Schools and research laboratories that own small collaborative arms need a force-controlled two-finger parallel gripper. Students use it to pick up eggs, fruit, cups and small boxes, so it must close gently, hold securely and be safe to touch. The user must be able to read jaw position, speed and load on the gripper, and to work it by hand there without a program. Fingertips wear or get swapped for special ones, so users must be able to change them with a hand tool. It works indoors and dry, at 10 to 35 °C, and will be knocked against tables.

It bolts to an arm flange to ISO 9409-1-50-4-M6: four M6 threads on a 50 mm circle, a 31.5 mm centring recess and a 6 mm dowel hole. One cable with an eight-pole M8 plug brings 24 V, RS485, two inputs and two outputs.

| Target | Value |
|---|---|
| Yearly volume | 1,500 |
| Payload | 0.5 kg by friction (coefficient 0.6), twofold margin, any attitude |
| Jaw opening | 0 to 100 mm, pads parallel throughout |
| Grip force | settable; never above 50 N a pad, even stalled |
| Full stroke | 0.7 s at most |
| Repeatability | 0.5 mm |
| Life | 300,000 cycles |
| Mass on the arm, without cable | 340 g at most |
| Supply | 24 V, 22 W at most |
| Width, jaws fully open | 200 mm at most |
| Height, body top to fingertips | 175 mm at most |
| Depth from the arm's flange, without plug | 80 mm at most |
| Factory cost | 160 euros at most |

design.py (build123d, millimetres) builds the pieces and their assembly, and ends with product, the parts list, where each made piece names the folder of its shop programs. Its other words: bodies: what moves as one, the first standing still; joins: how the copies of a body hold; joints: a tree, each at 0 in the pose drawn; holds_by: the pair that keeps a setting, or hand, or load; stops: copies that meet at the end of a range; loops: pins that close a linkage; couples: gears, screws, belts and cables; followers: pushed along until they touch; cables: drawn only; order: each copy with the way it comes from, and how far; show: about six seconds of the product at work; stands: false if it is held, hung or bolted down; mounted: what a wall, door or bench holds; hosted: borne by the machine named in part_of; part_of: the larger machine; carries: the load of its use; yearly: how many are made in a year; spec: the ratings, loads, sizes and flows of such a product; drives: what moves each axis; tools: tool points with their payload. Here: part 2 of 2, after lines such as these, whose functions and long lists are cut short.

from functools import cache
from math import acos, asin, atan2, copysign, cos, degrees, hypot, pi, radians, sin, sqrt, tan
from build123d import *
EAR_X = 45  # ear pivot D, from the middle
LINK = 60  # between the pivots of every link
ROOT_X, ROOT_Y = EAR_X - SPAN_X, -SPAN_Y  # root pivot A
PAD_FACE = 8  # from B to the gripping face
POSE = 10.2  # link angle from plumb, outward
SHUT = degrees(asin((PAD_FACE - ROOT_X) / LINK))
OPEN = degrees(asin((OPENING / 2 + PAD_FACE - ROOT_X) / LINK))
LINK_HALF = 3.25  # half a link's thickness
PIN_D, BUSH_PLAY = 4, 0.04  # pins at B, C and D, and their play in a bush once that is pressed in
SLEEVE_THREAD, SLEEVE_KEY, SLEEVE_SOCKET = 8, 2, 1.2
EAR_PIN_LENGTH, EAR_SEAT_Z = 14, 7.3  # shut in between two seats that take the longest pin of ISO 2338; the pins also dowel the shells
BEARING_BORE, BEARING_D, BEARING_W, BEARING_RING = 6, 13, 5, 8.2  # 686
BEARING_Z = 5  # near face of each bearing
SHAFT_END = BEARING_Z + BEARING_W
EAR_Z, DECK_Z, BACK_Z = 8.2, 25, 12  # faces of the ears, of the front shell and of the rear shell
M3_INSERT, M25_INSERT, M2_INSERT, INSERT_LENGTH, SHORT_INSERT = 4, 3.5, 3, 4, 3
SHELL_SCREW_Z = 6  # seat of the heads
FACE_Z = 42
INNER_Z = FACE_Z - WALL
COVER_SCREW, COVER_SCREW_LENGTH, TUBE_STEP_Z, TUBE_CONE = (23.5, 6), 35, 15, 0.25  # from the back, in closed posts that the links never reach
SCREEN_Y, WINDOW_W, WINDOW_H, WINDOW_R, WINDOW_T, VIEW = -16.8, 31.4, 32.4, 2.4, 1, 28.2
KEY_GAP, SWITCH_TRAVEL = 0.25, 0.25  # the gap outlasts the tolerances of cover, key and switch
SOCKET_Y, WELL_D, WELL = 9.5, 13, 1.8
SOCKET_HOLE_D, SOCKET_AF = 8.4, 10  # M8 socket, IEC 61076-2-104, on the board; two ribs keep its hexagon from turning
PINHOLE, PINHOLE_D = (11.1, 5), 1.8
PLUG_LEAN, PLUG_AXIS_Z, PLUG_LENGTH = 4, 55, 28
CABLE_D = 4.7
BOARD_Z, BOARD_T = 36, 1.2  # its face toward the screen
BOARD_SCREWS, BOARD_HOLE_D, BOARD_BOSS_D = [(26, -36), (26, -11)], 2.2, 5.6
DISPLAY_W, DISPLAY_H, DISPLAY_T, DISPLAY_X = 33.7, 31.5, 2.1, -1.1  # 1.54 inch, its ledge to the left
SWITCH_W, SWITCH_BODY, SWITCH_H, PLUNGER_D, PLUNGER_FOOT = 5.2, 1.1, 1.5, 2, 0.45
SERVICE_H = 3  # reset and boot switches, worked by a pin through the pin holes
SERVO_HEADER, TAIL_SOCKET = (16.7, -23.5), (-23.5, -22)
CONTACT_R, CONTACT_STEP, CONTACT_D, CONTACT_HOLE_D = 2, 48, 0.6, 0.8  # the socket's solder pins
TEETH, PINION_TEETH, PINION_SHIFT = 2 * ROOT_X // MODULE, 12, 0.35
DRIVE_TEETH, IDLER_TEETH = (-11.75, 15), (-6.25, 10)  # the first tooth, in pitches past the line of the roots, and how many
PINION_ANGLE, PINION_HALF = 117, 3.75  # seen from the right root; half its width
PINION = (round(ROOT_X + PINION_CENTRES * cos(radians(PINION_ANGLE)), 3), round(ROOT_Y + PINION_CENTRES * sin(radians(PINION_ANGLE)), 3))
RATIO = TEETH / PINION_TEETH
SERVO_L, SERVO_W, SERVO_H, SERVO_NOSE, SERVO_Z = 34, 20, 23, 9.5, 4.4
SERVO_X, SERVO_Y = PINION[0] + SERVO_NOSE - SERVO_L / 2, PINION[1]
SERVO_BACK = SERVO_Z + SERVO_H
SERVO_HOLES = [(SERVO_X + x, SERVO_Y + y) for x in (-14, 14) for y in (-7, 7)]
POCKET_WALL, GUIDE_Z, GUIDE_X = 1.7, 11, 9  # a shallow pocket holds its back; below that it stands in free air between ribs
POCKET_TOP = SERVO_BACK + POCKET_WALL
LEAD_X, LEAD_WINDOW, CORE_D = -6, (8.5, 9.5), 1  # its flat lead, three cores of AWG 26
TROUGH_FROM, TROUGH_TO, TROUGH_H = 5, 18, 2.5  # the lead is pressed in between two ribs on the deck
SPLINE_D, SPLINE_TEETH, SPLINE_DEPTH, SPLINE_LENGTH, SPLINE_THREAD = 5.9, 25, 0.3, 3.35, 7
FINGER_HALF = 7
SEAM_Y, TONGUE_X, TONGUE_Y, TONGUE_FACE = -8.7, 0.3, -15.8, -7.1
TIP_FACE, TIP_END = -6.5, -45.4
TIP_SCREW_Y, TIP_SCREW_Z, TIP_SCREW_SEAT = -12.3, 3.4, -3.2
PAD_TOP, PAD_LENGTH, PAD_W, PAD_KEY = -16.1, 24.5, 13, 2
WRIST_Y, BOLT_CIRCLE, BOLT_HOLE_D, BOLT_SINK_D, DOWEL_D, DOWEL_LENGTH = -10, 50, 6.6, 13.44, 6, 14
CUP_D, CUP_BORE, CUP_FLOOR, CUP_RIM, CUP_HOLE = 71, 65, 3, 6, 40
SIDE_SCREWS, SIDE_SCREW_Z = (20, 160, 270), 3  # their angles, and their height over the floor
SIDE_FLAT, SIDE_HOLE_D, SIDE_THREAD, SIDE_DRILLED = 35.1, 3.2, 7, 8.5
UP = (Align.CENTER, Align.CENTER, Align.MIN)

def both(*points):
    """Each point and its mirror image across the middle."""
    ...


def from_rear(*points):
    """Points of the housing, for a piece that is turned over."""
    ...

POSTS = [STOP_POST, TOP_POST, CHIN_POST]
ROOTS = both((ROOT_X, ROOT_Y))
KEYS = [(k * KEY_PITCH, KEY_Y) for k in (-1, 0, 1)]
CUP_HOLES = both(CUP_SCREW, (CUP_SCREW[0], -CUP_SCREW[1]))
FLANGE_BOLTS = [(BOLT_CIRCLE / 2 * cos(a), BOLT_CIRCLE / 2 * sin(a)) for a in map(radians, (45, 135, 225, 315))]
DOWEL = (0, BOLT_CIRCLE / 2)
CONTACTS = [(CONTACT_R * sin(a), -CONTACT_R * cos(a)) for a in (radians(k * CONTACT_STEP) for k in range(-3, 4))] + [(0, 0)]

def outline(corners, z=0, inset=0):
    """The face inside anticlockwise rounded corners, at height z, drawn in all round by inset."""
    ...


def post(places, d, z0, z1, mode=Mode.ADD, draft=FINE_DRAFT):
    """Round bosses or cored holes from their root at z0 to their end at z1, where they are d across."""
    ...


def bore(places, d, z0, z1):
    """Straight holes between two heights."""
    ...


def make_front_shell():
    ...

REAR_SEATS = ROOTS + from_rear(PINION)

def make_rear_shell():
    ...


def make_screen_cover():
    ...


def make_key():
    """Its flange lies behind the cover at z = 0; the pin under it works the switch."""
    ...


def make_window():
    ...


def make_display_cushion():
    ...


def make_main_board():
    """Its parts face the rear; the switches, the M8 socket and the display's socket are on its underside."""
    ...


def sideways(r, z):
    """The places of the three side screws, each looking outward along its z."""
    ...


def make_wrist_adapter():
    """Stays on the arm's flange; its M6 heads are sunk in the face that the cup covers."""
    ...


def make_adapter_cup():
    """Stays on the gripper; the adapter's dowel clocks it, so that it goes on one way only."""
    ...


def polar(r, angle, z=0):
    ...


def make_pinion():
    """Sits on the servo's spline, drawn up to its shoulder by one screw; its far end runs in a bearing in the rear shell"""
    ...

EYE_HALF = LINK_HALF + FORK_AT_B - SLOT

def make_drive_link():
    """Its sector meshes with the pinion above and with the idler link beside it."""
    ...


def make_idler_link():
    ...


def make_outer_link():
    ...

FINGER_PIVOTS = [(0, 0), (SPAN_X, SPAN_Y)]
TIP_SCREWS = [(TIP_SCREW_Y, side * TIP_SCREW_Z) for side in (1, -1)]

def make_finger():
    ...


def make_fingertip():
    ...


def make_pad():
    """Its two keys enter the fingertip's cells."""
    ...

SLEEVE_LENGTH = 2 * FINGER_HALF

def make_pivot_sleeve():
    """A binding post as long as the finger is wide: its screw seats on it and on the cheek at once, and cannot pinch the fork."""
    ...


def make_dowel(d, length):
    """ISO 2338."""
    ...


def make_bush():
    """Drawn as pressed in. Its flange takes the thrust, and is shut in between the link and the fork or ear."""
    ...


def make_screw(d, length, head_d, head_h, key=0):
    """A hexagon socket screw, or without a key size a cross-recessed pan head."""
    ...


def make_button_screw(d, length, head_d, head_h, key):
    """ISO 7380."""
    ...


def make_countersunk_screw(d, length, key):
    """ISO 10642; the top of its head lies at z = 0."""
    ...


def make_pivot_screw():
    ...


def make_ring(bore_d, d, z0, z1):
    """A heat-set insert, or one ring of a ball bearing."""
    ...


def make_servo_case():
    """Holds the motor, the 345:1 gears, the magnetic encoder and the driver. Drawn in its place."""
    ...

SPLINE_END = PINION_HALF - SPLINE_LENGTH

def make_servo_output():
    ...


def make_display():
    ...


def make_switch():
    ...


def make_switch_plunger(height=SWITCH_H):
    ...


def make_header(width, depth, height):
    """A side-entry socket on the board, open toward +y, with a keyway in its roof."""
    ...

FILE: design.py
def make_harness_plug(width, depth, height, ways, pitch):
    """The keyed plug that sits in such a socket, with a pocket for each wire."""
    with BuildPart() as plug:
        with Locations((0, 1 - depth / 2, 0.55)):
            Box(width - 2, depth + 1, height - 1.2, align=(Align.CENTER, Align.MIN, Align.MIN))
            Box(2, depth + 1, height - 0.55, align=(Align.CENTER, Align.MIN, Align.MIN))
        with Locations(*[((k - (ways - 1) / 2) * pitch, depth / 2 + 2, height / 2) for k in range(ways)]):
            Box(0.8 * pitch, 3, 0.8 * pitch, mode=Mode.SUBTRACT)
    return plug.part


def make_tail_socket():
    with BuildPart() as socket:
        Box(5.6, 7.2, 2, align=UP)
        with Locations((1, 0, 1)):
            Box(4, 4.6, 0.5, mode=Mode.SUBTRACT)
    return socket.part


SOCKET_SEAT, SOCKET_THREAD = INNER_Z - WELL, 10.5


def make_socket():
    """M8 x 1 male socket with eight contacts. It stands on the board, and its hexagon seats behind the cover at z = 0."""
    foot = BOARD_Z - SOCKET_SEAT
    with BuildPart() as socket:
        with BuildSketch():
            RegularPolygon(SOCKET_AF / 2, 6, major_radius=False, rotation=30)
        extrude(amount=foot)
        post([(0, 0)], 8, 0, SOCKET_THREAD, draft=0)
        chamfer(socket.edges().group_by(Axis.Z)[-1], 0.4)
        bore([(0, 0)], 6.2, SOCKET_THREAD - 6, SOCKET_THREAD)
        post(CONTACTS, CONTACT_D, foot, foot - 2 * BOARD_T, draft=0)
    return socket.part


def make_socket_nut():
    """A slotted ring, which a pin driver reaches in the well."""
    with BuildPart() as nut:
        add(make_ring(8, 10.5, 0, 2))
        with Locations((0, 0, 2)):
            Box(1.2, WELL_D, 1.6, mode=Mode.SUBTRACT)
    return nut.part


def make_plug_nut():
    """The cable plug's knurled coupling nut."""
    with BuildPart() as nut:
        extrude(Face(Wire.make_polygon([polar(5.2 - 0.25 * (k % 2), k * pi / 30) for k in range(60)])), 7.5)
        bore([(0, 0)], 8, 0, 7.5)
    return nut.part


def make_plug():
    """The overmoulded angled plug: head, barrel, spine and cable collar. Its barrel lies along y at z = 0."""
    with BuildPart() as plug:
        post([(0, 0)], 10, -5, 4.6, draft=0)
        fillet(plug.edges().group_by(Axis.Z)[-1], 0.7)
        post([(0, 0)], 6.1, FACE_Z + 0.3 - PLUG_AXIS_Z, -5, draft=0)
        post([(0, 0)], 7.9, -6.6, -5, draft=0)
        barrel = [(0, 0), (4.3, 0), (4.2, 17.5), (3.7, 18.2), (3.6, 25), (4.1, 25.3),
                  (4.1, PLUG_LENGTH - 0.4), (3.7, PLUG_LENGTH), (CABLE_D / 2, PLUG_LENGTH), (CABLE_D / 2, 24), (0, 24)]
        revolve(Face(Wire.make_polygon(barrel)), Axis.Y)
        extrude(Plane.YZ * outline([(-6, -4.6, 0.5), (14.5, -2, 0.5), (14.5, 4.9, 0.6), (-6, 5.3, 1.5)]), 1.9, both=True)
    return plug.part


# Places. The housing's frame stands with its screen toward -y.
B_X, B_Y = ROOT_X + LINK * sin(radians(POSE)), ROOT_Y - LINK * cos(radians(POSE))
EAR_HEIGHT = -B_Y - TIP_END
FRONT = Pos(0, 0, EAR_HEIGHT) * Rot(90, 0, 0)
OVER = Rot(0, 180, 0)  # turns a piece over, left for right
REAR = FRONT * OVER
SIDES = (FRONT, REAR)  # right and left: the left limb's pieces are the right one's, turned over
DRIVE = FRONT * Pos(ROOT_X, ROOT_Y) * Rot(0, 0, POSE)
IDLER = FRONT * Pos(-ROOT_X, ROOT_Y) * Rot(0, 0, -POSE)
OUTER = [side * Pos(EAR_X, 0) * Rot(0, 0, POSE) for side in SIDES]
FINGERS = [side * Pos(B_X, B_Y) for side in SIDES]
PIVOTS = [(side * (B_X + x), B_Y + y) for side in (1, -1) for x, y in FINGER_PIVOTS]
TIP_HOLES = [finger * Pos(0, y, z) for finger in FINGERS for y, z in TIP_SCREWS]
INWARD = Rot(0, -90, 0)
PLUG = FRONT * Pos(0, SOCKET_Y, PLUG_AXIS_Z) * Rot(0, 0, PLUG_LEAN)
# The pinion shows a gap to the drive link's tooth on the line of their centres
PINION_TURN = PINION_ANGLE + ((PINION_ANGLE - POSE - 180) * TEETH / 360 - DRIVE_TEETH[0] + 0.5) % 1 * 360 / PINION_TEETH
ROTOR = FRONT * Pos(*PINION) * Rot(0, 0, PINION_TURN)
CUP = REAR * Pos(0, WRIST_Y, BACK_Z)
ADAPTER = CUP * Pos(0, 0, CUP_FLOOR)
SERVO_SIZE = (9.9, 6, 5.5)  # JST PH, 3 ways
SERVO_PLACE = FRONT * Pos(*SERVO_HEADER, BOARD_Z - BOARD_T) * Rot(0, 0, -90) * OVER
BEARINGS = [REAR * Pos(x, y, BEARING_Z) for x, y in from_rear(*ROOTS, PINION)] + [FRONT * Pos(x, y, BEARING_Z) for x, y in ROOTS]
EYES = [(link * Pos(0, -LINK), EYE_HALF) for link in (DRIVE, IDLER)] + [(link * Pos(0, y), LINK_HALF) for link in OUTER for y in (0, -LINK)]

if __name__ == "__main__":
    outer_link, finger, fingertip, pad, key = make_outer_link(), make_finger(), make_fingertip(), make_pad(), make_key()
    sleeve, pivot_screw, bush, switch = make_pivot_sleeve(), make_pivot_screw(), make_bush(), make_switch()
    ear_pin, link_shaft = make_dowel(PIN_D, EAR_PIN_LENGTH), make_dowel(BEARING_BORE, 2 * SHAFT_END)
    inner_ring, outer_ring = make_ring(BEARING_BORE, BEARING_RING, 0, BEARING_W), make_ring(BEARING_RING + 0.1, BEARING_D, 0, BEARING_W)
    insert_m3, insert_m25 = make_ring(3, M3_INSERT, -INSERT_LENGTH, 0), make_ring(2.5, M25_INSERT, -INSERT_LENGTH, 0)
    shell_screw, cover_screw = make_screw(3, 10, 5.5, 3, 2.5), make_screw(3, COVER_SCREW_LENGTH, 5.5, 3, 2.5)
    adapter_screw, cup_screw, flange_screw = make_button_screw(3, 8, 5.7, 1.65, 2), make_countersunk_screw(3, 8, 2), make_countersunk_screw(6, 14, 4)
    tip_screw, servo_screw = make_screw(2.5, 8, 4.5, 2.5, 2), make_screw(2, 5, 4, 1.6)
    board_screw, insert_m2, plunger = make_screw(2, 4, 4, 1.6), make_ring(2, M2_INSERT, -SHORT_INSERT, 0), make_switch_plunger()
    service_switch, stem = make_switch(), make_switch_plunger(SERVICE_H)
    assembly = Compound(children=[
        FRONT * make_front_shell(),  # Front shell-1
        REAR * make_rear_shell(),  # Rear shell-1
        FRONT * make_screen_cover(),  # Screen cover-1
        FRONT * Pos(0, SCREEN_Y, FACE_Z - WINDOW_T) * make_window(),  # Window-1
        *[FRONT * Pos(x, y, INNER_Z) * key for x, y in KEYS],  # Key
        FRONT * Pos(DISPLAY_X, SCREEN_Y, INNER_Z) * make_display(),  # Display-1
        FRONT * Pos(0, SCREEN_Y, BOARD_Z) * make_display_cushion(),  # Display cushion-1
        FRONT * Pos(0, 0, BOARD_Z) * OVER * make_main_board(),  # Main board-1
        *[FRONT * Pos(x, y, BOARD_Z) * switch for x, y in KEYS],  # Switch
        *[FRONT * Pos(x, y, BOARD_Z) * plunger for x, y in KEYS],  # Switch plunger
        *[FRONT * Pos(x, y, BOARD_Z) * service_switch for x, y in both(PINHOLE)],  # Service switch
        *[FRONT * Pos(x, y, BOARD_Z) * stem for x, y in both(PINHOLE)],  # Service stem
        FRONT * Pos(*TAIL_SOCKET, BOARD_Z) * make_tail_socket(),  # Tail socket-1
        SERVO_PLACE * make_header(*SERVO_SIZE),  # Servo header-1
        SERVO_PLACE * make_harness_plug(*SERVO_SIZE, 3, 2),  # Servo lead plug-1
        *[FRONT * Pos(x, y, BOARD_Z) * board_screw for x, y in both(*BOARD_SCREWS)],  # Board screw
        *[FRONT * Pos(x, y, BOARD_Z - BOARD_T) * insert_m2 for x, y in both(*BOARD_SCREWS)],  # Board insert
        FRONT * Pos(0, SOCKET_Y, SOCKET_SEAT) * make_socket(),  # Socket-1
        FRONT * Pos(0, SOCKET_Y, FACE_Z - WELL) * make_socket_nut(),  # Socket nut-1
        FRONT * Pos(0, SOCKET_Y, PLUG_AXIS_Z - 12.5) * make_plug_nut(),  # Plug nut-1
        PLUG * make_plug(),  # Cable plug-1
        *[FRONT * Pos(x, y, DECK_Z) * OVER * insert_m3 for x, y in both(COVER_SCREW)],  # Cover insert
        *[REAR * Pos(x, y, SHELL_SCREW_Z) * cover_screw for x, y in both(COVER_SCREW)],  # Cover screw
        *[FRONT * Pos(x, y, 0) * OVER * insert_m3 for x, y in POSTS],  # Shell insert
        *[REAR * Pos(x, y, SHELL_SCREW_Z) * shell_screw for x, y in from_rear(*POSTS)],  # Shell screw
        CUP * make_adapter_cup(),  # Adapter cup-1
        *[CUP * Pos(x, y) * insert_m3 for x, y in CUP_HOLES],  # Adapter insert
        *[CUP * Pos(x, y, CUP_FLOOR) * cup_screw for x, y in CUP_HOLES],  # Cup screw
        ADAPTER * make_wrist_adapter(),  # Wrist adapter-1
        CUP * Pos(*DOWEL, 0.3) * make_dowel(DOWEL_D, DOWEL_LENGTH),  # Flange dowel-1
        *[ADAPTER * Pos(x, y) * OVER * flange_screw for x, y in FLANGE_BOLTS],  # Flange screw
        *[ADAPTER * place * adapter_screw for place in sideways(SIDE_FLAT, SIDE_SCREW_Z)],  # Adapter screw
        FRONT * make_servo_case(),  # Servo case-1
        *[FRONT * Pos(x, y, POCKET_TOP) * servo_screw for x, y in SERVO_HOLES],  # Servo screw
        ROTOR * make_servo_output(),  # Servo output-1
        ROTOR * make_pinion(),  # Pinion-1
        ROTOR * Pos(0, 0, -SHAFT_END) * OVER * make_button_screw(3, 16, 5.7, 1.65, 2),  # Spline screw-1
        DRIVE * make_drive_link(),  # Drive link-1
        IDLER * make_idler_link(),  # Idler link-1
        *[link * Pos(0, 0, -SHAFT_END) * link_shaft for link in (DRIVE, IDLER)],  # Link shaft
        *[place * outer_ring for place in BEARINGS],  # Bearing outer ring
        *[place * inner_ring for place in BEARINGS],  # Bearing inner ring
        *[place * outer_link for place in OUTER],  # Outer link
        *[FRONT * Pos(x, y, -EAR_PIN_LENGTH / 2) * ear_pin for x, y in both((EAR_X, 0))],  # Ear pin
        *[eye * face * Pos(0, 0, half) * bush for eye, half in EYES for face in (Pos(), OVER)],  # Bush
        *[place * finger for place in FINGERS],  # Finger
        *[place * fingertip for place in FINGERS],  # Fingertip
        *[place * pad for place in FINGERS],  # Pad
        *[hole * Pos(TONGUE_X, 0) * INWARD * insert_m25 for hole in TIP_HOLES],  # Tip insert
        *[hole * Pos(TIP_SCREW_SEAT, 0) * INWARD * tip_screw for hole in TIP_HOLES],  # Tip screw
        *[FRONT * Pos(x, y, -FINGER_HALF) * OVER * sleeve for x, y in PIVOTS],  # Pivot sleeve
        *[FRONT * Pos(x, y, FINGER_HALF) * pivot_screw for x, y in PIVOTS],  # Pivot screw
    ])


def at(x, y, z=0):
    """A point of the housing's frame in the product's."""
    return [round(x, 3), round(-z, 3), round(EAR_HEIGHT + y, 3)]


def way(x, y, z):
    return [round(x, 3), round(-z, 3), round(y, 3)]


def copies(name, *numbers):
    """Copies of a piece: 1 to n for one number, else those listed."""
    return [f"{name}-{k}" for k in (range(1, numbers[0] + 1) if len(numbers) == 1 else numbers)]


def put(names, source=None, travel=30):
    step = {"put": [names] if isinstance(names, str) else names}
    return {**step, "from": list(source), "travel": travel} if source else step


def made(folder, material, finish, **more):
    return {"folder": folder, "material": material, "finish": finish, **more}


def bought(name, material, finish, grams, *threads):
    return {"bought": name, "material": material, "finish": finish, "grams": grams, **({"threads": list(threads)} if threads else {})}


def thread(male, d, pitch, z0, z1, place=(0, 0)):
    return {"male": male, "d": d, "pitch": pitch, "from": [*place, z0], "to": [*place, z1]}


def wire(d, finish, *points):
    return {"d": d, "finish": finish, "through": [["housing", at(*point), way(*heading)] for point, heading in points]}


def smooth(points, start):
    """Points of a cable, each heading from its neighbour behind to its neighbour ahead."""
    ahead = points[2:] + points[-1:]
    return list(zip(points, [start] + [tuple((Vector(b) - Vector(a)).normalized()) for a, b in zip(points, ahead)]))


def servo_lead(k):
    """Core k of the servo's lead: over the pocket's back, along the trough, and up behind the board into the plug"""
    x, y, over = LEAD_X + k * CORE_D, SERVO_HEADER[1] + k * CORE_D, POCKET_TOP + 1.4
    low, high, turn = DECK_Z + CORE_D / 2 + 0.1, BOARD_Z - BOARD_T - SERVO_SIZE[2] / 2, SERVO_HEADER[0] + 8
    return [((x, SERVO_Y, SERVO_BACK - 1.5), (0, 0, 1)), ((x, SERVO_Y - 4, over), (0, -1, 0)), ((x, SERVO_Y - SERVO_W / 2 - POCKET_WALL, over), (0, -1, 0)),
            ((TROUGH_FROM - 1, y, low), (1, 0, 0)), ((turn, y, low), (1, 0, 0)), ((turn + (high - low) / 2, y + k / 4, (low + high) / 2), (0, 0, 1)),
            ((turn, y + k * 0.6, high), (-1, 0, 0)), ((SERVO_HEADER[0] + 4, SERVO_HEADER[1] + 2 * k, high), (-1, 0, 0))]


def bearing(k):
    return [f"Bearing outer ring-{k}", f"Bearing inner ring-{k}"]


def fingertip_steps(n):
    """Builds finger n aside: tip, inserts, pad, and the two screws through the finger's tongue."""
    side, pair = (2 * n - 3, 0, 0), (2 * n - 1, 2 * n)
    return {"group": f"finger {n}", "steps": [put(f"Fingertip-{n}"), put(copies("Tip insert", *pair), side), put(f"Pad-{n}", side),
                                              put(f"Finger-{n}", (side[0], 0, 1), 50), put(copies("Tip screw", *pair), side)]}


WHITE, BLACK = "#f4f4f2 plastic", "#1b1b1d plastic"
SERVO = "serial bus servo 12 V, 345:1 steel gears, 1.37 N m at 1.5 A stalled, 100 rpm, 12-bit magnetic encoder, current feedback"
PLUG_NAME = "M8 angled cable plug, 8 pins, 30 V 1.5 A, overmoulded"
SOCKET_NAME = "M8 panel socket, 8 pins, 30 V 1.5 A, rear mount, with solder pins for a board"
SWITCH_NAME = "tactile switch 5.2 x 5.2 x 1.5, surface mount, 3.4 N, spring return"
SERVICE_NAME = "tactile switch 5.2 x 5.2 x 3, surface mount, 1.6 N, spring return"
FROM_FRONT, FROM_REAR = (0, -1, 0), (0, 1, 0)
OPENS, CLOSES = [0, -1, 0], [0, 1, 0]  # axes about which the right and the left links swing outward
SWING = [round(SHUT - POSE, 2), round(OPEN - POSE, 2)]
PAYLOAD, FRICTION, SAFETY = 0.5, 0.6, 2  # kg; rubber on the work
WEIGHT = 9.81 * PAYLOAD
NEEDED = round(LINK * WEIGHT * hypot(SAFETY / FRICTION, 1))  # N mm at the worst link angle, for both pads and the work's own weight on the links
SERVO_STALL, STALL_AMPS, LOCK_AMPS, HOLD_AMPS, EFFICIENCY = 1.37, 1.5, 0.7, 0.42, 0.9  # N m; the servo's locked current limit, and its limit while it grips; gears and pivots
STALL = round(SERVO_STALL * RATIO * EFFICIENCY, 1)  # N m at the drive link
RATED = round(STALL * HOLD_AMPS / STALL_AMPS, 2)
PEAK = round(STALL * LOCK_AMPS / STALL_AMPS, 2)  # all that the locked servo gives
STALL_GRIP = round(1000 * STALL / (2 * LINK), 1)  # N on each pad at the full 1.5 A, for which the parts are sized
SERVICE = [(1, "reset"), (2, "boot")]
# From the plug over the left ear toward the arm's wrist; the plug at that end is left out
CABLE_LOOP = [(-1.8, SOCKET_Y + 25, PLUG_AXIS_Z), (-4.5, 45, 53.3), (-11, 56.5, 46.5), (-21, 64.5, 36), (-34, 68, 23), (-47, 63.5, 10), (-57, 52.5, -4),
              (-60.5, 39, -14), (-59, 24.5, -21), (-53.5, 12, -25), (-44, 0, -29), (-32, -8, -31)]

product = {
    "name": "Force-controlled parallel gripper",
    "yearly": 1500,
    "part_of": "collaborative robot arm",
    "stands": False,
    "mounted": ["Wrist adapter-1", *copies("Flange screw", 4)],
    "pieces": {
        "Front shell": made("front_shell", "PC", WHITE),
        "Rear shell": made("rear_shell", "PC", WHITE),
        "Screen cover": made("screen_cover", "PC", WHITE),
        "Key": made("key", "PC", WHITE),
        "Window": made("window", "acrylic", "#0c0e12 plastic"),
        "Display cushion": made("display_cushion", "foam", "dark grey foam"),
        "Main board": made("main_board", "FR4", "green"),
        "Wrist adapter": made("wrist_adapter", "aluminium 6061-T6", "aluminium"),
        "Adapter cup": made("adapter_cup", "aluminium 6061-T6", "aluminium"),
        "Pinion": made("pinion", "stainless steel 303", "stainless steel"),
        "Drive link": made("drive_link", "PBT-GF30", BLACK),
        "Idler link": made("idler_link", "PBT-GF30", BLACK),
        "Outer link": made("outer_link", "PBT-GF30", BLACK),
        "Finger": made("finger", "PBT-GF30", BLACK),
        "Fingertip": made("fingertip", "PBT-GF30", BLACK),
        "Pad": made("pad", "rubber NBR", "black rubber"),
        "Link shaft": {"bought": "ISO2338 6x20"},  # h8, which slides in the bearings
        "Ear pin": {"bought": "ISO2338 4x14", "finish": "blackened steel"},
        "Flange dowel": {"bought": "ISO2338 6x14"},  # m6
        "Bush": bought("flanged plain bush 4 x 5.5 x 3, flange 8, plastic", "filled pa6 with solid lubricant", "dark grey plastic", 0.08),
        "Pivot sleeve": bought("binding post M3, ground barrel 4 x 14, truss head with hexagon socket, stainless", "stainless steel", "stainless steel", 1.2,
                               thread(False, 3, 0.5, -SLEEVE_LENGTH, SLEEVE_THREAD - SLEEVE_LENGTH)),
        "Servo case": bought(SERVO, "aluminium", "black paint", 33, *[thread(False, 2, 0.4, SERVO_BACK, SERVO_BACK - 5, hole) for hole in SERVO_HOLES]),
        "Servo output": bought(SERVO, "steel", "steel", 3, thread(False, 3, 0.5, SPLINE_END, SPLINE_END + SPLINE_THREAD)),
        "Display": bought("colour TFT display 1.54 inch, 240 x 240, SPI, 3.3 V 40 mA, with 8-way tail", "glass", "black plastic", 5),
        "Switch": bought(SWITCH_NAME, "brass", "nickel", 0.08),
        "Switch plunger": bought(SWITCH_NAME, "PA6", "black plastic", 0.01),
        "Service switch": bought(SERVICE_NAME, "brass", "nickel", 0.08),
        "Service stem": bought(SERVICE_NAME, "PA6", "black plastic", 0.02),
        "Tail socket": bought("FPC connector FH12-8S, 8 ways, 0.5 pitch", "PA6", "beige plastic", 0.2),
        "Servo header": bought("JST PH header S3B-PH-SM4-TB, 3 ways, 2 A", "PA6", "beige plastic", 0.4),
        "Servo lead plug": bought("JST PH plug PHR-3, 3 ways, 2 A", "PA6", "white plastic", 0.3),
        "Socket": bought(SOCKET_NAME, "brass", "nickel", 4, thread(True, 8, 1, 0, SOCKET_THREAD)),
        "Socket nut": bought("slotted ring nut M8 x 1", "brass", "nickel", 0.6, thread(False, 8, 1, 0, 2)),
        "Cable plug": bought(PLUG_NAME, "TPU", "#262628 plastic", 5),
        "Plug nut": bought(PLUG_NAME, "brass", "nickel", 2, thread(False, 8, 1, 0, 5.7)),
        "Bearing outer ring": {"bought": "BEARING 686"},
        "Bearing inner ring": {"bought": "BEARING 686"},
        # Every screw has a nylon locking patch, since liquid threadlocker cracks PC; the standards' names leave it out
        "Pivot screw": bought("truss head socket screw M3 x 6, stainless, with nylon locking patch", "stainless steel", "stainless steel", 0.6, thread(True, 3, 0.5, 0, -6)),
        "Shell screw": {"bought": "ISO4762 M3x10"},
        "Flange screw": {"bought": "ISO10642 M6x14", "hosted": True},
        "Adapter screw": {"bought": "ISO7380 M3x8"},
        "Cup screw": {"bought": "ISO10642 M3x8"},
        "Cover screw": {"bought": f"ISO4762 M3x{COVER_SCREW_LENGTH}"},
        "Tip screw": {"bought": "ISO4762 M2.5x8", "finish": "blackened steel"},
        "Servo screw": {"bought": "ISO7045 M2x5"},
        "Spline screw": {"bought": "ISO7380 M3x16"},
        "Board screw": {"bought": "ISO7045 M2x4"},
        "Board insert": {"bought": "INSERT M2x3"},
        "Shell insert": {"bought": "INSERT M3x4"},
        "Adapter insert": {"bought": "INSERT M3x4"},
        "Cover insert": {"bought": "INSERT M3x4"},
        "Tip insert": {"bought": "INSERT M2.5x4"},
    },
    "bodies": {
        "housing": ["Front shell-1"],
        "pinion": ["Pinion-1", "Servo output-1", "Spline screw-1", "Bearing inner ring-3"],
        "drive link": ["Drive link-1", "Link shaft-1", *copies("Bearing inner ring", 1, 4), *copies("Bush", 1, 2)],
        "idler link": ["Idler link-1", "Link shaft-2", *copies("Bearing inner ring", 2, 5), *copies("Bush", 3, 4)],
        "right outer link": ["Outer link-1", *copies("Bush", 5, 6, 7, 8)],
        "left outer link": ["Outer link-2", *copies("Bush", 9, 10, 11, 12)],
        **{f"{side} finger": [f"Finger-{n}", f"Fingertip-{n}", f"Pad-{n}",
                              *[f"{name}-{k}" for name in ("Tip insert", "Tip screw", "Pivot sleeve", "Pivot screw") for k in (2 * n - 1, 2 * n)]]
           for n, side in ((1, "right"), (2, "left"))},
        **{f"key {n}": [f"Key-{n}"] for n in (1, 2, 3)},
        **{f"switch {n}": [f"Switch plunger-{n}"] for n in (1, 2, 3)},
        **{name: [f"Service stem-{n}"] for n, name in SERVICE},
    },
    "joins": [
        ["Window-1", "Screen cover-1", "glue"],  # by double-sided tape, as on both faces of the cushion
        ["Display cushion-1", "Main board-1", "glue"],
        ["Display-1", "Display cushion-1", "glue"],
        *[[part, "Main board-1", "solder"] for part in (*copies("Switch", 3), *copies("Service switch", 2), "Tail socket-1", "Socket-1", "Servo header-1")],
        ["Servo lead plug-1", "Servo header-1", "press"],
        ["Screen cover-1", "Front shell-1", "snap"],
        # The inserts are knurled and melted in, not pressed cold
        *[[insert, "Screen cover-1", "press"] for insert in copies("Cover insert", 2)],
        *[[insert, "Front shell-1", "press"] for insert in copies("Shell insert", 3) + copies("Board insert", 4)],
        *[[insert, "Rear shell-1", "press"] for insert in copies("Adapter insert", 4)],
        *[[f"Tip insert-{k}", f"Fingertip-{(k + 1) // 2}", "press"] for k in range(1, 5)],
        *[[f"Pad-{n}", f"Fingertip-{n}", "glue"] for n in (1, 2)],
        *[[f"Bush-{k + 1}", link, "press"] for k, link in enumerate(["Drive link-1"] * 2 + ["Idler link-1"] * 2 + ["Outer link-1"] * 4 + ["Outer link-2"] * 4)],
        *[[f"Bearing outer ring-{k}", "Rear shell-1" if k <= len(REAR_SEATS) else "Front shell-1", "press"] for k in range(1, 6)],
        *[[f"Pivot sleeve-{k}", f"Finger-{(k + 1) // 2}", "press"] for k in range(1, 5)],
        ["Link shaft-1", "Drive link-1", "press"],
        ["Link shaft-2", "Idler link-1", "press"],
        ["Flange dowel-1", "Wrist adapter-1", "press"],
    ],
    "joints": [
        {"name": "grip", "type": "hinge", "on": "housing", "moves": "drive link", "at": at(ROOT_X, ROOT_Y), "axis": OPENS, "range": SWING},
        {"name": "pinion", "type": "hinge", "on": "housing", "moves": "pinion", "at": at(*PINION), "axis": CLOSES},
        {"name": "left root", "type": "hinge", "on": "housing", "moves": "idler link", "at": at(-ROOT_X, ROOT_Y), "axis": CLOSES},
        {"name": "right ear", "type": "hinge", "on": "housing", "moves": "right outer link", "at": at(EAR_X, 0), "axis": OPENS},
        {"name": "left ear", "type": "hinge", "on": "housing", "moves": "left outer link", "at": at(-EAR_X, 0), "axis": CLOSES},
        {"name": "right knuckle", "type": "hinge", "on": "drive link", "moves": "right finger", "at": at(*PIVOTS[0]), "axis": CLOSES},
        {"name": "left knuckle", "type": "hinge", "on": "idler link", "moves": "left finger", "at": at(*PIVOTS[2]), "axis": OPENS},
        *[{"name": f"key {n}", "type": "slide", "on": "housing", "moves": f"key {n}", "at": at(x, y, INNER_Z), "axis": list(FROM_REAR), "range": [0, KEY_GAP + SWITCH_TRAVEL],
           "holds_by": "hand"} for n, (x, y) in enumerate(KEYS, 1)],
        *[{"name": f"switch {n}", "type": "slide", "on": "housing", "moves": f"switch {n}", "at": at(x, y, BOARD_Z + SWITCH_BODY), "axis": list(FROM_REAR),
           "range": [0, SWITCH_TRAVEL], "holds_by": [f"Switch plunger-{n}", f"Switch-{n}"]} for n, (x, y) in enumerate(KEYS, 1)],
        *[{"name": name, "type": "slide", "on": "housing", "moves": name, "at": at(*both(PINHOLE)[n - 1], BOARD_Z + SWITCH_BODY), "axis": list(FROM_REAR),
           "range": [0, SWITCH_TRAVEL], "holds_by": [f"Service stem-{n}", f"Service switch-{n}"]} for n, name in SERVICE],
    ],
    "stops": [stop for n in (1, 2, 3) for stop in ({"joint": f"key {n}", "at": 0, "between": [f"Key-{n}", "Screen cover-1"]},
                                                   {"joint": f"key {n}", "at": KEY_GAP + SWITCH_TRAVEL, "between": [f"Key-{n}", f"Switch plunger-{n}"]})],
    # A key lies loose within its gap; beyond that the switch's own spring brings it back.
    "followers": [{"joint": f"switch {n}", "between": [f"Switch plunger-{n}", f"Key-{n}"], "toward": -1} for n in (1, 2, 3)],
    "loops": [
        {"between": ["right outer link", "right finger"], "at": at(*PIVOTS[1]), "axis": OPENS},
        {"between": ["left outer link", "left finger"], "at": at(*PIVOTS[3]), "axis": CLOSES},
    ],
    "couples": [{"follows": "pinion", "drive": "grip", "ratio": round(RATIO, 4), "between": ["Pinion-1", "Drive link-1"]},
                {"follows": "left root", "drive": "grip", "ratio": 1, "between": ["Idler link-1", "Drive link-1"]}],
    "drives": [{"joint": "grip", "by": ["Servo case-1", "Servo output-1"], "rated": RATED, "peak": PEAK, "speed": 100, "brake": False}],
    "tools": [{"on": "Pad-1", "at": at(B_X - PAD_FACE, B_Y + PAD_TOP - PAD_LENGTH / 2), "payload_kg": PAYLOAD}],
    # Rails:
    #   24 V, 0.41 A at most, without what the outputs feed: from the arm by the M8 cable to socket J1 on the board, through fuse F1 and diode D1.
    #   12 V, 0.7 A at most, where the servo's limit is locked: from converter U1 by J2 and the three-core lead to the servo.
    #   3.3 V, 0.1 A: from converter U2 to controller U3, transceiver U4 and, by J3 and its tail, the display.
    # The servo has its own driver, encoder, current limit and heat cut-out, which U3 commands and reads on the lead's third core.
    # RS485 (U4, which bears 70 V), two inputs (Q1, Q2) and two outputs (Q3, Q4, proof against shorts and coils) share the M8 cable.
    # There is no brake and no stop button: the arm's stop circuit cuts the 24 V.
    "cables": [
        wire(CABLE_D, "black rubber", *smooth(CABLE_LOOP, tuple(polar(1, radians(90 + PLUG_LEAN))))),
        *[wire(CORE_D, f"{colour} plastic", *servo_lead(k)) for k, colour in ((1, "black"), (0, "red"), (-1, "white"))],
        wire(0.3, "orange plastic", ((DISPLAY_X - DISPLAY_W / 2, TAIL_SOCKET[1], INNER_Z - 1.6), (-1, 0, 0)),
             ((TAIL_SOCKET[0] + 1, TAIL_SOCKET[1], BOARD_Z + 1), (-1, 0, 0))),
    ],
    "order": [
        put("Front shell-1"),
        put(copies("Shell insert", 3), FROM_REAR),
        put(copies("Board insert", 4), FROM_FRONT),
        *[put(bearing(k), FROM_REAR) for k in (4, 5)],
        put(["Servo case-1", "Servo output-1"], FROM_REAR, 40),
        put(copies("Servo screw", 4), FROM_FRONT),  # tightened once the rear bearing has centred the pinion
        put("Pinion-1", FROM_REAR),
        put("Spline screw-1", FROM_REAR),
        {"group": "drive", "steps": [put("Drive link-1"), put(["Link shaft-1", "Bush-1"], FROM_FRONT), put("Bush-2", FROM_REAR)]},
        put("@drive", FROM_REAR),

        {"group": "idler", "steps": [put("Idler link-1"), put(["Link shaft-2", "Bush-3"], FROM_FRONT), put("Bush-4", FROM_REAR)]},
        put("@idler", FROM_REAR),
        put(copies("Ear pin", 2), FROM_REAR),
        {"group": "right outer", "steps": [put("Outer link-1"), put(copies("Bush", 5, 7), FROM_FRONT), put(copies("Bush", 6, 8), FROM_REAR)]},
        {"group": "left outer", "steps": [put("Outer link-2"), put(copies("Bush", 10, 12), FROM_FRONT), put(copies("Bush", 9, 11), FROM_REAR)]},
        put("@right outer", FROM_REAR),
        put("@left outer", FROM_REAR),
        {"group": "rear", "steps": [put("Rear shell-1"), put(copies("Adapter insert", 4), FROM_REAR), *[put(bearing(k), FROM_FRONT) for k in (1, 2, 3)]]},
        put("@rear", FROM_REAR),
        put(copies("Shell screw", 3), FROM_REAR),
        {"group": "board", "steps": [
            put("Main board-1"),
            *[put([f"Switch-{n}", f"Switch plunger-{n}"], FROM_FRONT) for n in (1, 2, 3)],
            *[put([f"Service switch-{n}", f"Service stem-{n}"], FROM_FRONT) for n in (1, 2)],
            put(["Tail socket-1", "Socket-1"], FROM_FRONT),
            put("Servo header-1", FROM_REAR),
            put("Display cushion-1", FROM_FRONT),
            put("Display-1", FROM_FRONT)]},  # its tail is plugged in before it is stuck down
        put("@board", FROM_FRONT),  # over the servo's lead, which lies in its trough
        put(copies("Board screw", 4), FROM_FRONT),
        {"put": ["Servo lead plug-1"], "path": [[6, 0, 0], [0, -20, 0]]},
        {"group": "cover", "steps": [put("Screen cover-1"), put([*copies("Cover insert", 2), *copies("Key", 3)], FROM_REAR), put("Window-1", FROM_FRONT)]},
        put("@cover", FROM_FRONT),  # with the screen downward, so that the keys stay in
        put(copies("Cover screw", 2), FROM_REAR, 50),
        put("Socket nut-1", FROM_FRONT),
        fingertip_steps(1),
        fingertip_steps(2),
        put("@finger 1", (0, 0, -1), 40),
        put("@finger 2", (0, 0, -1), 40),
        put(copies("Pivot sleeve", 4), FROM_REAR),
        put(copies("Pivot screw", 4), FROM_FRONT),
        put("Adapter cup-1", FROM_REAR),
        put(copies("Cup screw", 4), FROM_REAR),
        {"group": "wrist", "steps": [put("Wrist adapter-1"), put(["Flange dowel-1", *copies("Flange screw", 4)], FROM_FRONT)]},  # built on the arm
        put("@wrist", FROM_REAR),
        *[put(f"Adapter screw-{n}", way(*polar(1, radians(180 - angle)))) for n, angle in enumerate(SIDE_SCREWS, 1)],
        put(["Cable plug-1", "Plug nut-1"], FROM_FRONT),
    ],
    "show": [
        {"move": {"grip": SWING[1]}, "seconds": 1.3},
        {"move": {"grip": 0}, "seconds": 1.3},
        {"move": {"grip": SWING[0]}, "seconds": 1},
        {"move": {"grip": SWING[1]}, "seconds": 1.4},
        {"move": {"grip": 0}, "seconds": 1.2},
    ],
    "carries": [{"on": copies("Pad", 2), "newtons": 5}],
    "spec": {
        "grams": 340, "volts": 24, "watts": 22,
        "work": [{"drive": "grip", "by": "motor", "out": "left root", "travel": round(OPEN - SHUT), "newtons": NEEDED, "rated": round(1000 * RATED)}],
        "mates": [["Wrist adapter-1", f"PCD {BOLT_CIRCLE}"]],
        "loads": [{"on": f"Pad-{n}", "newtons": STALL_GRIP, "way": [side, 0, 0]} for n, side in ((1, 1), (2, -1))],
    },
}
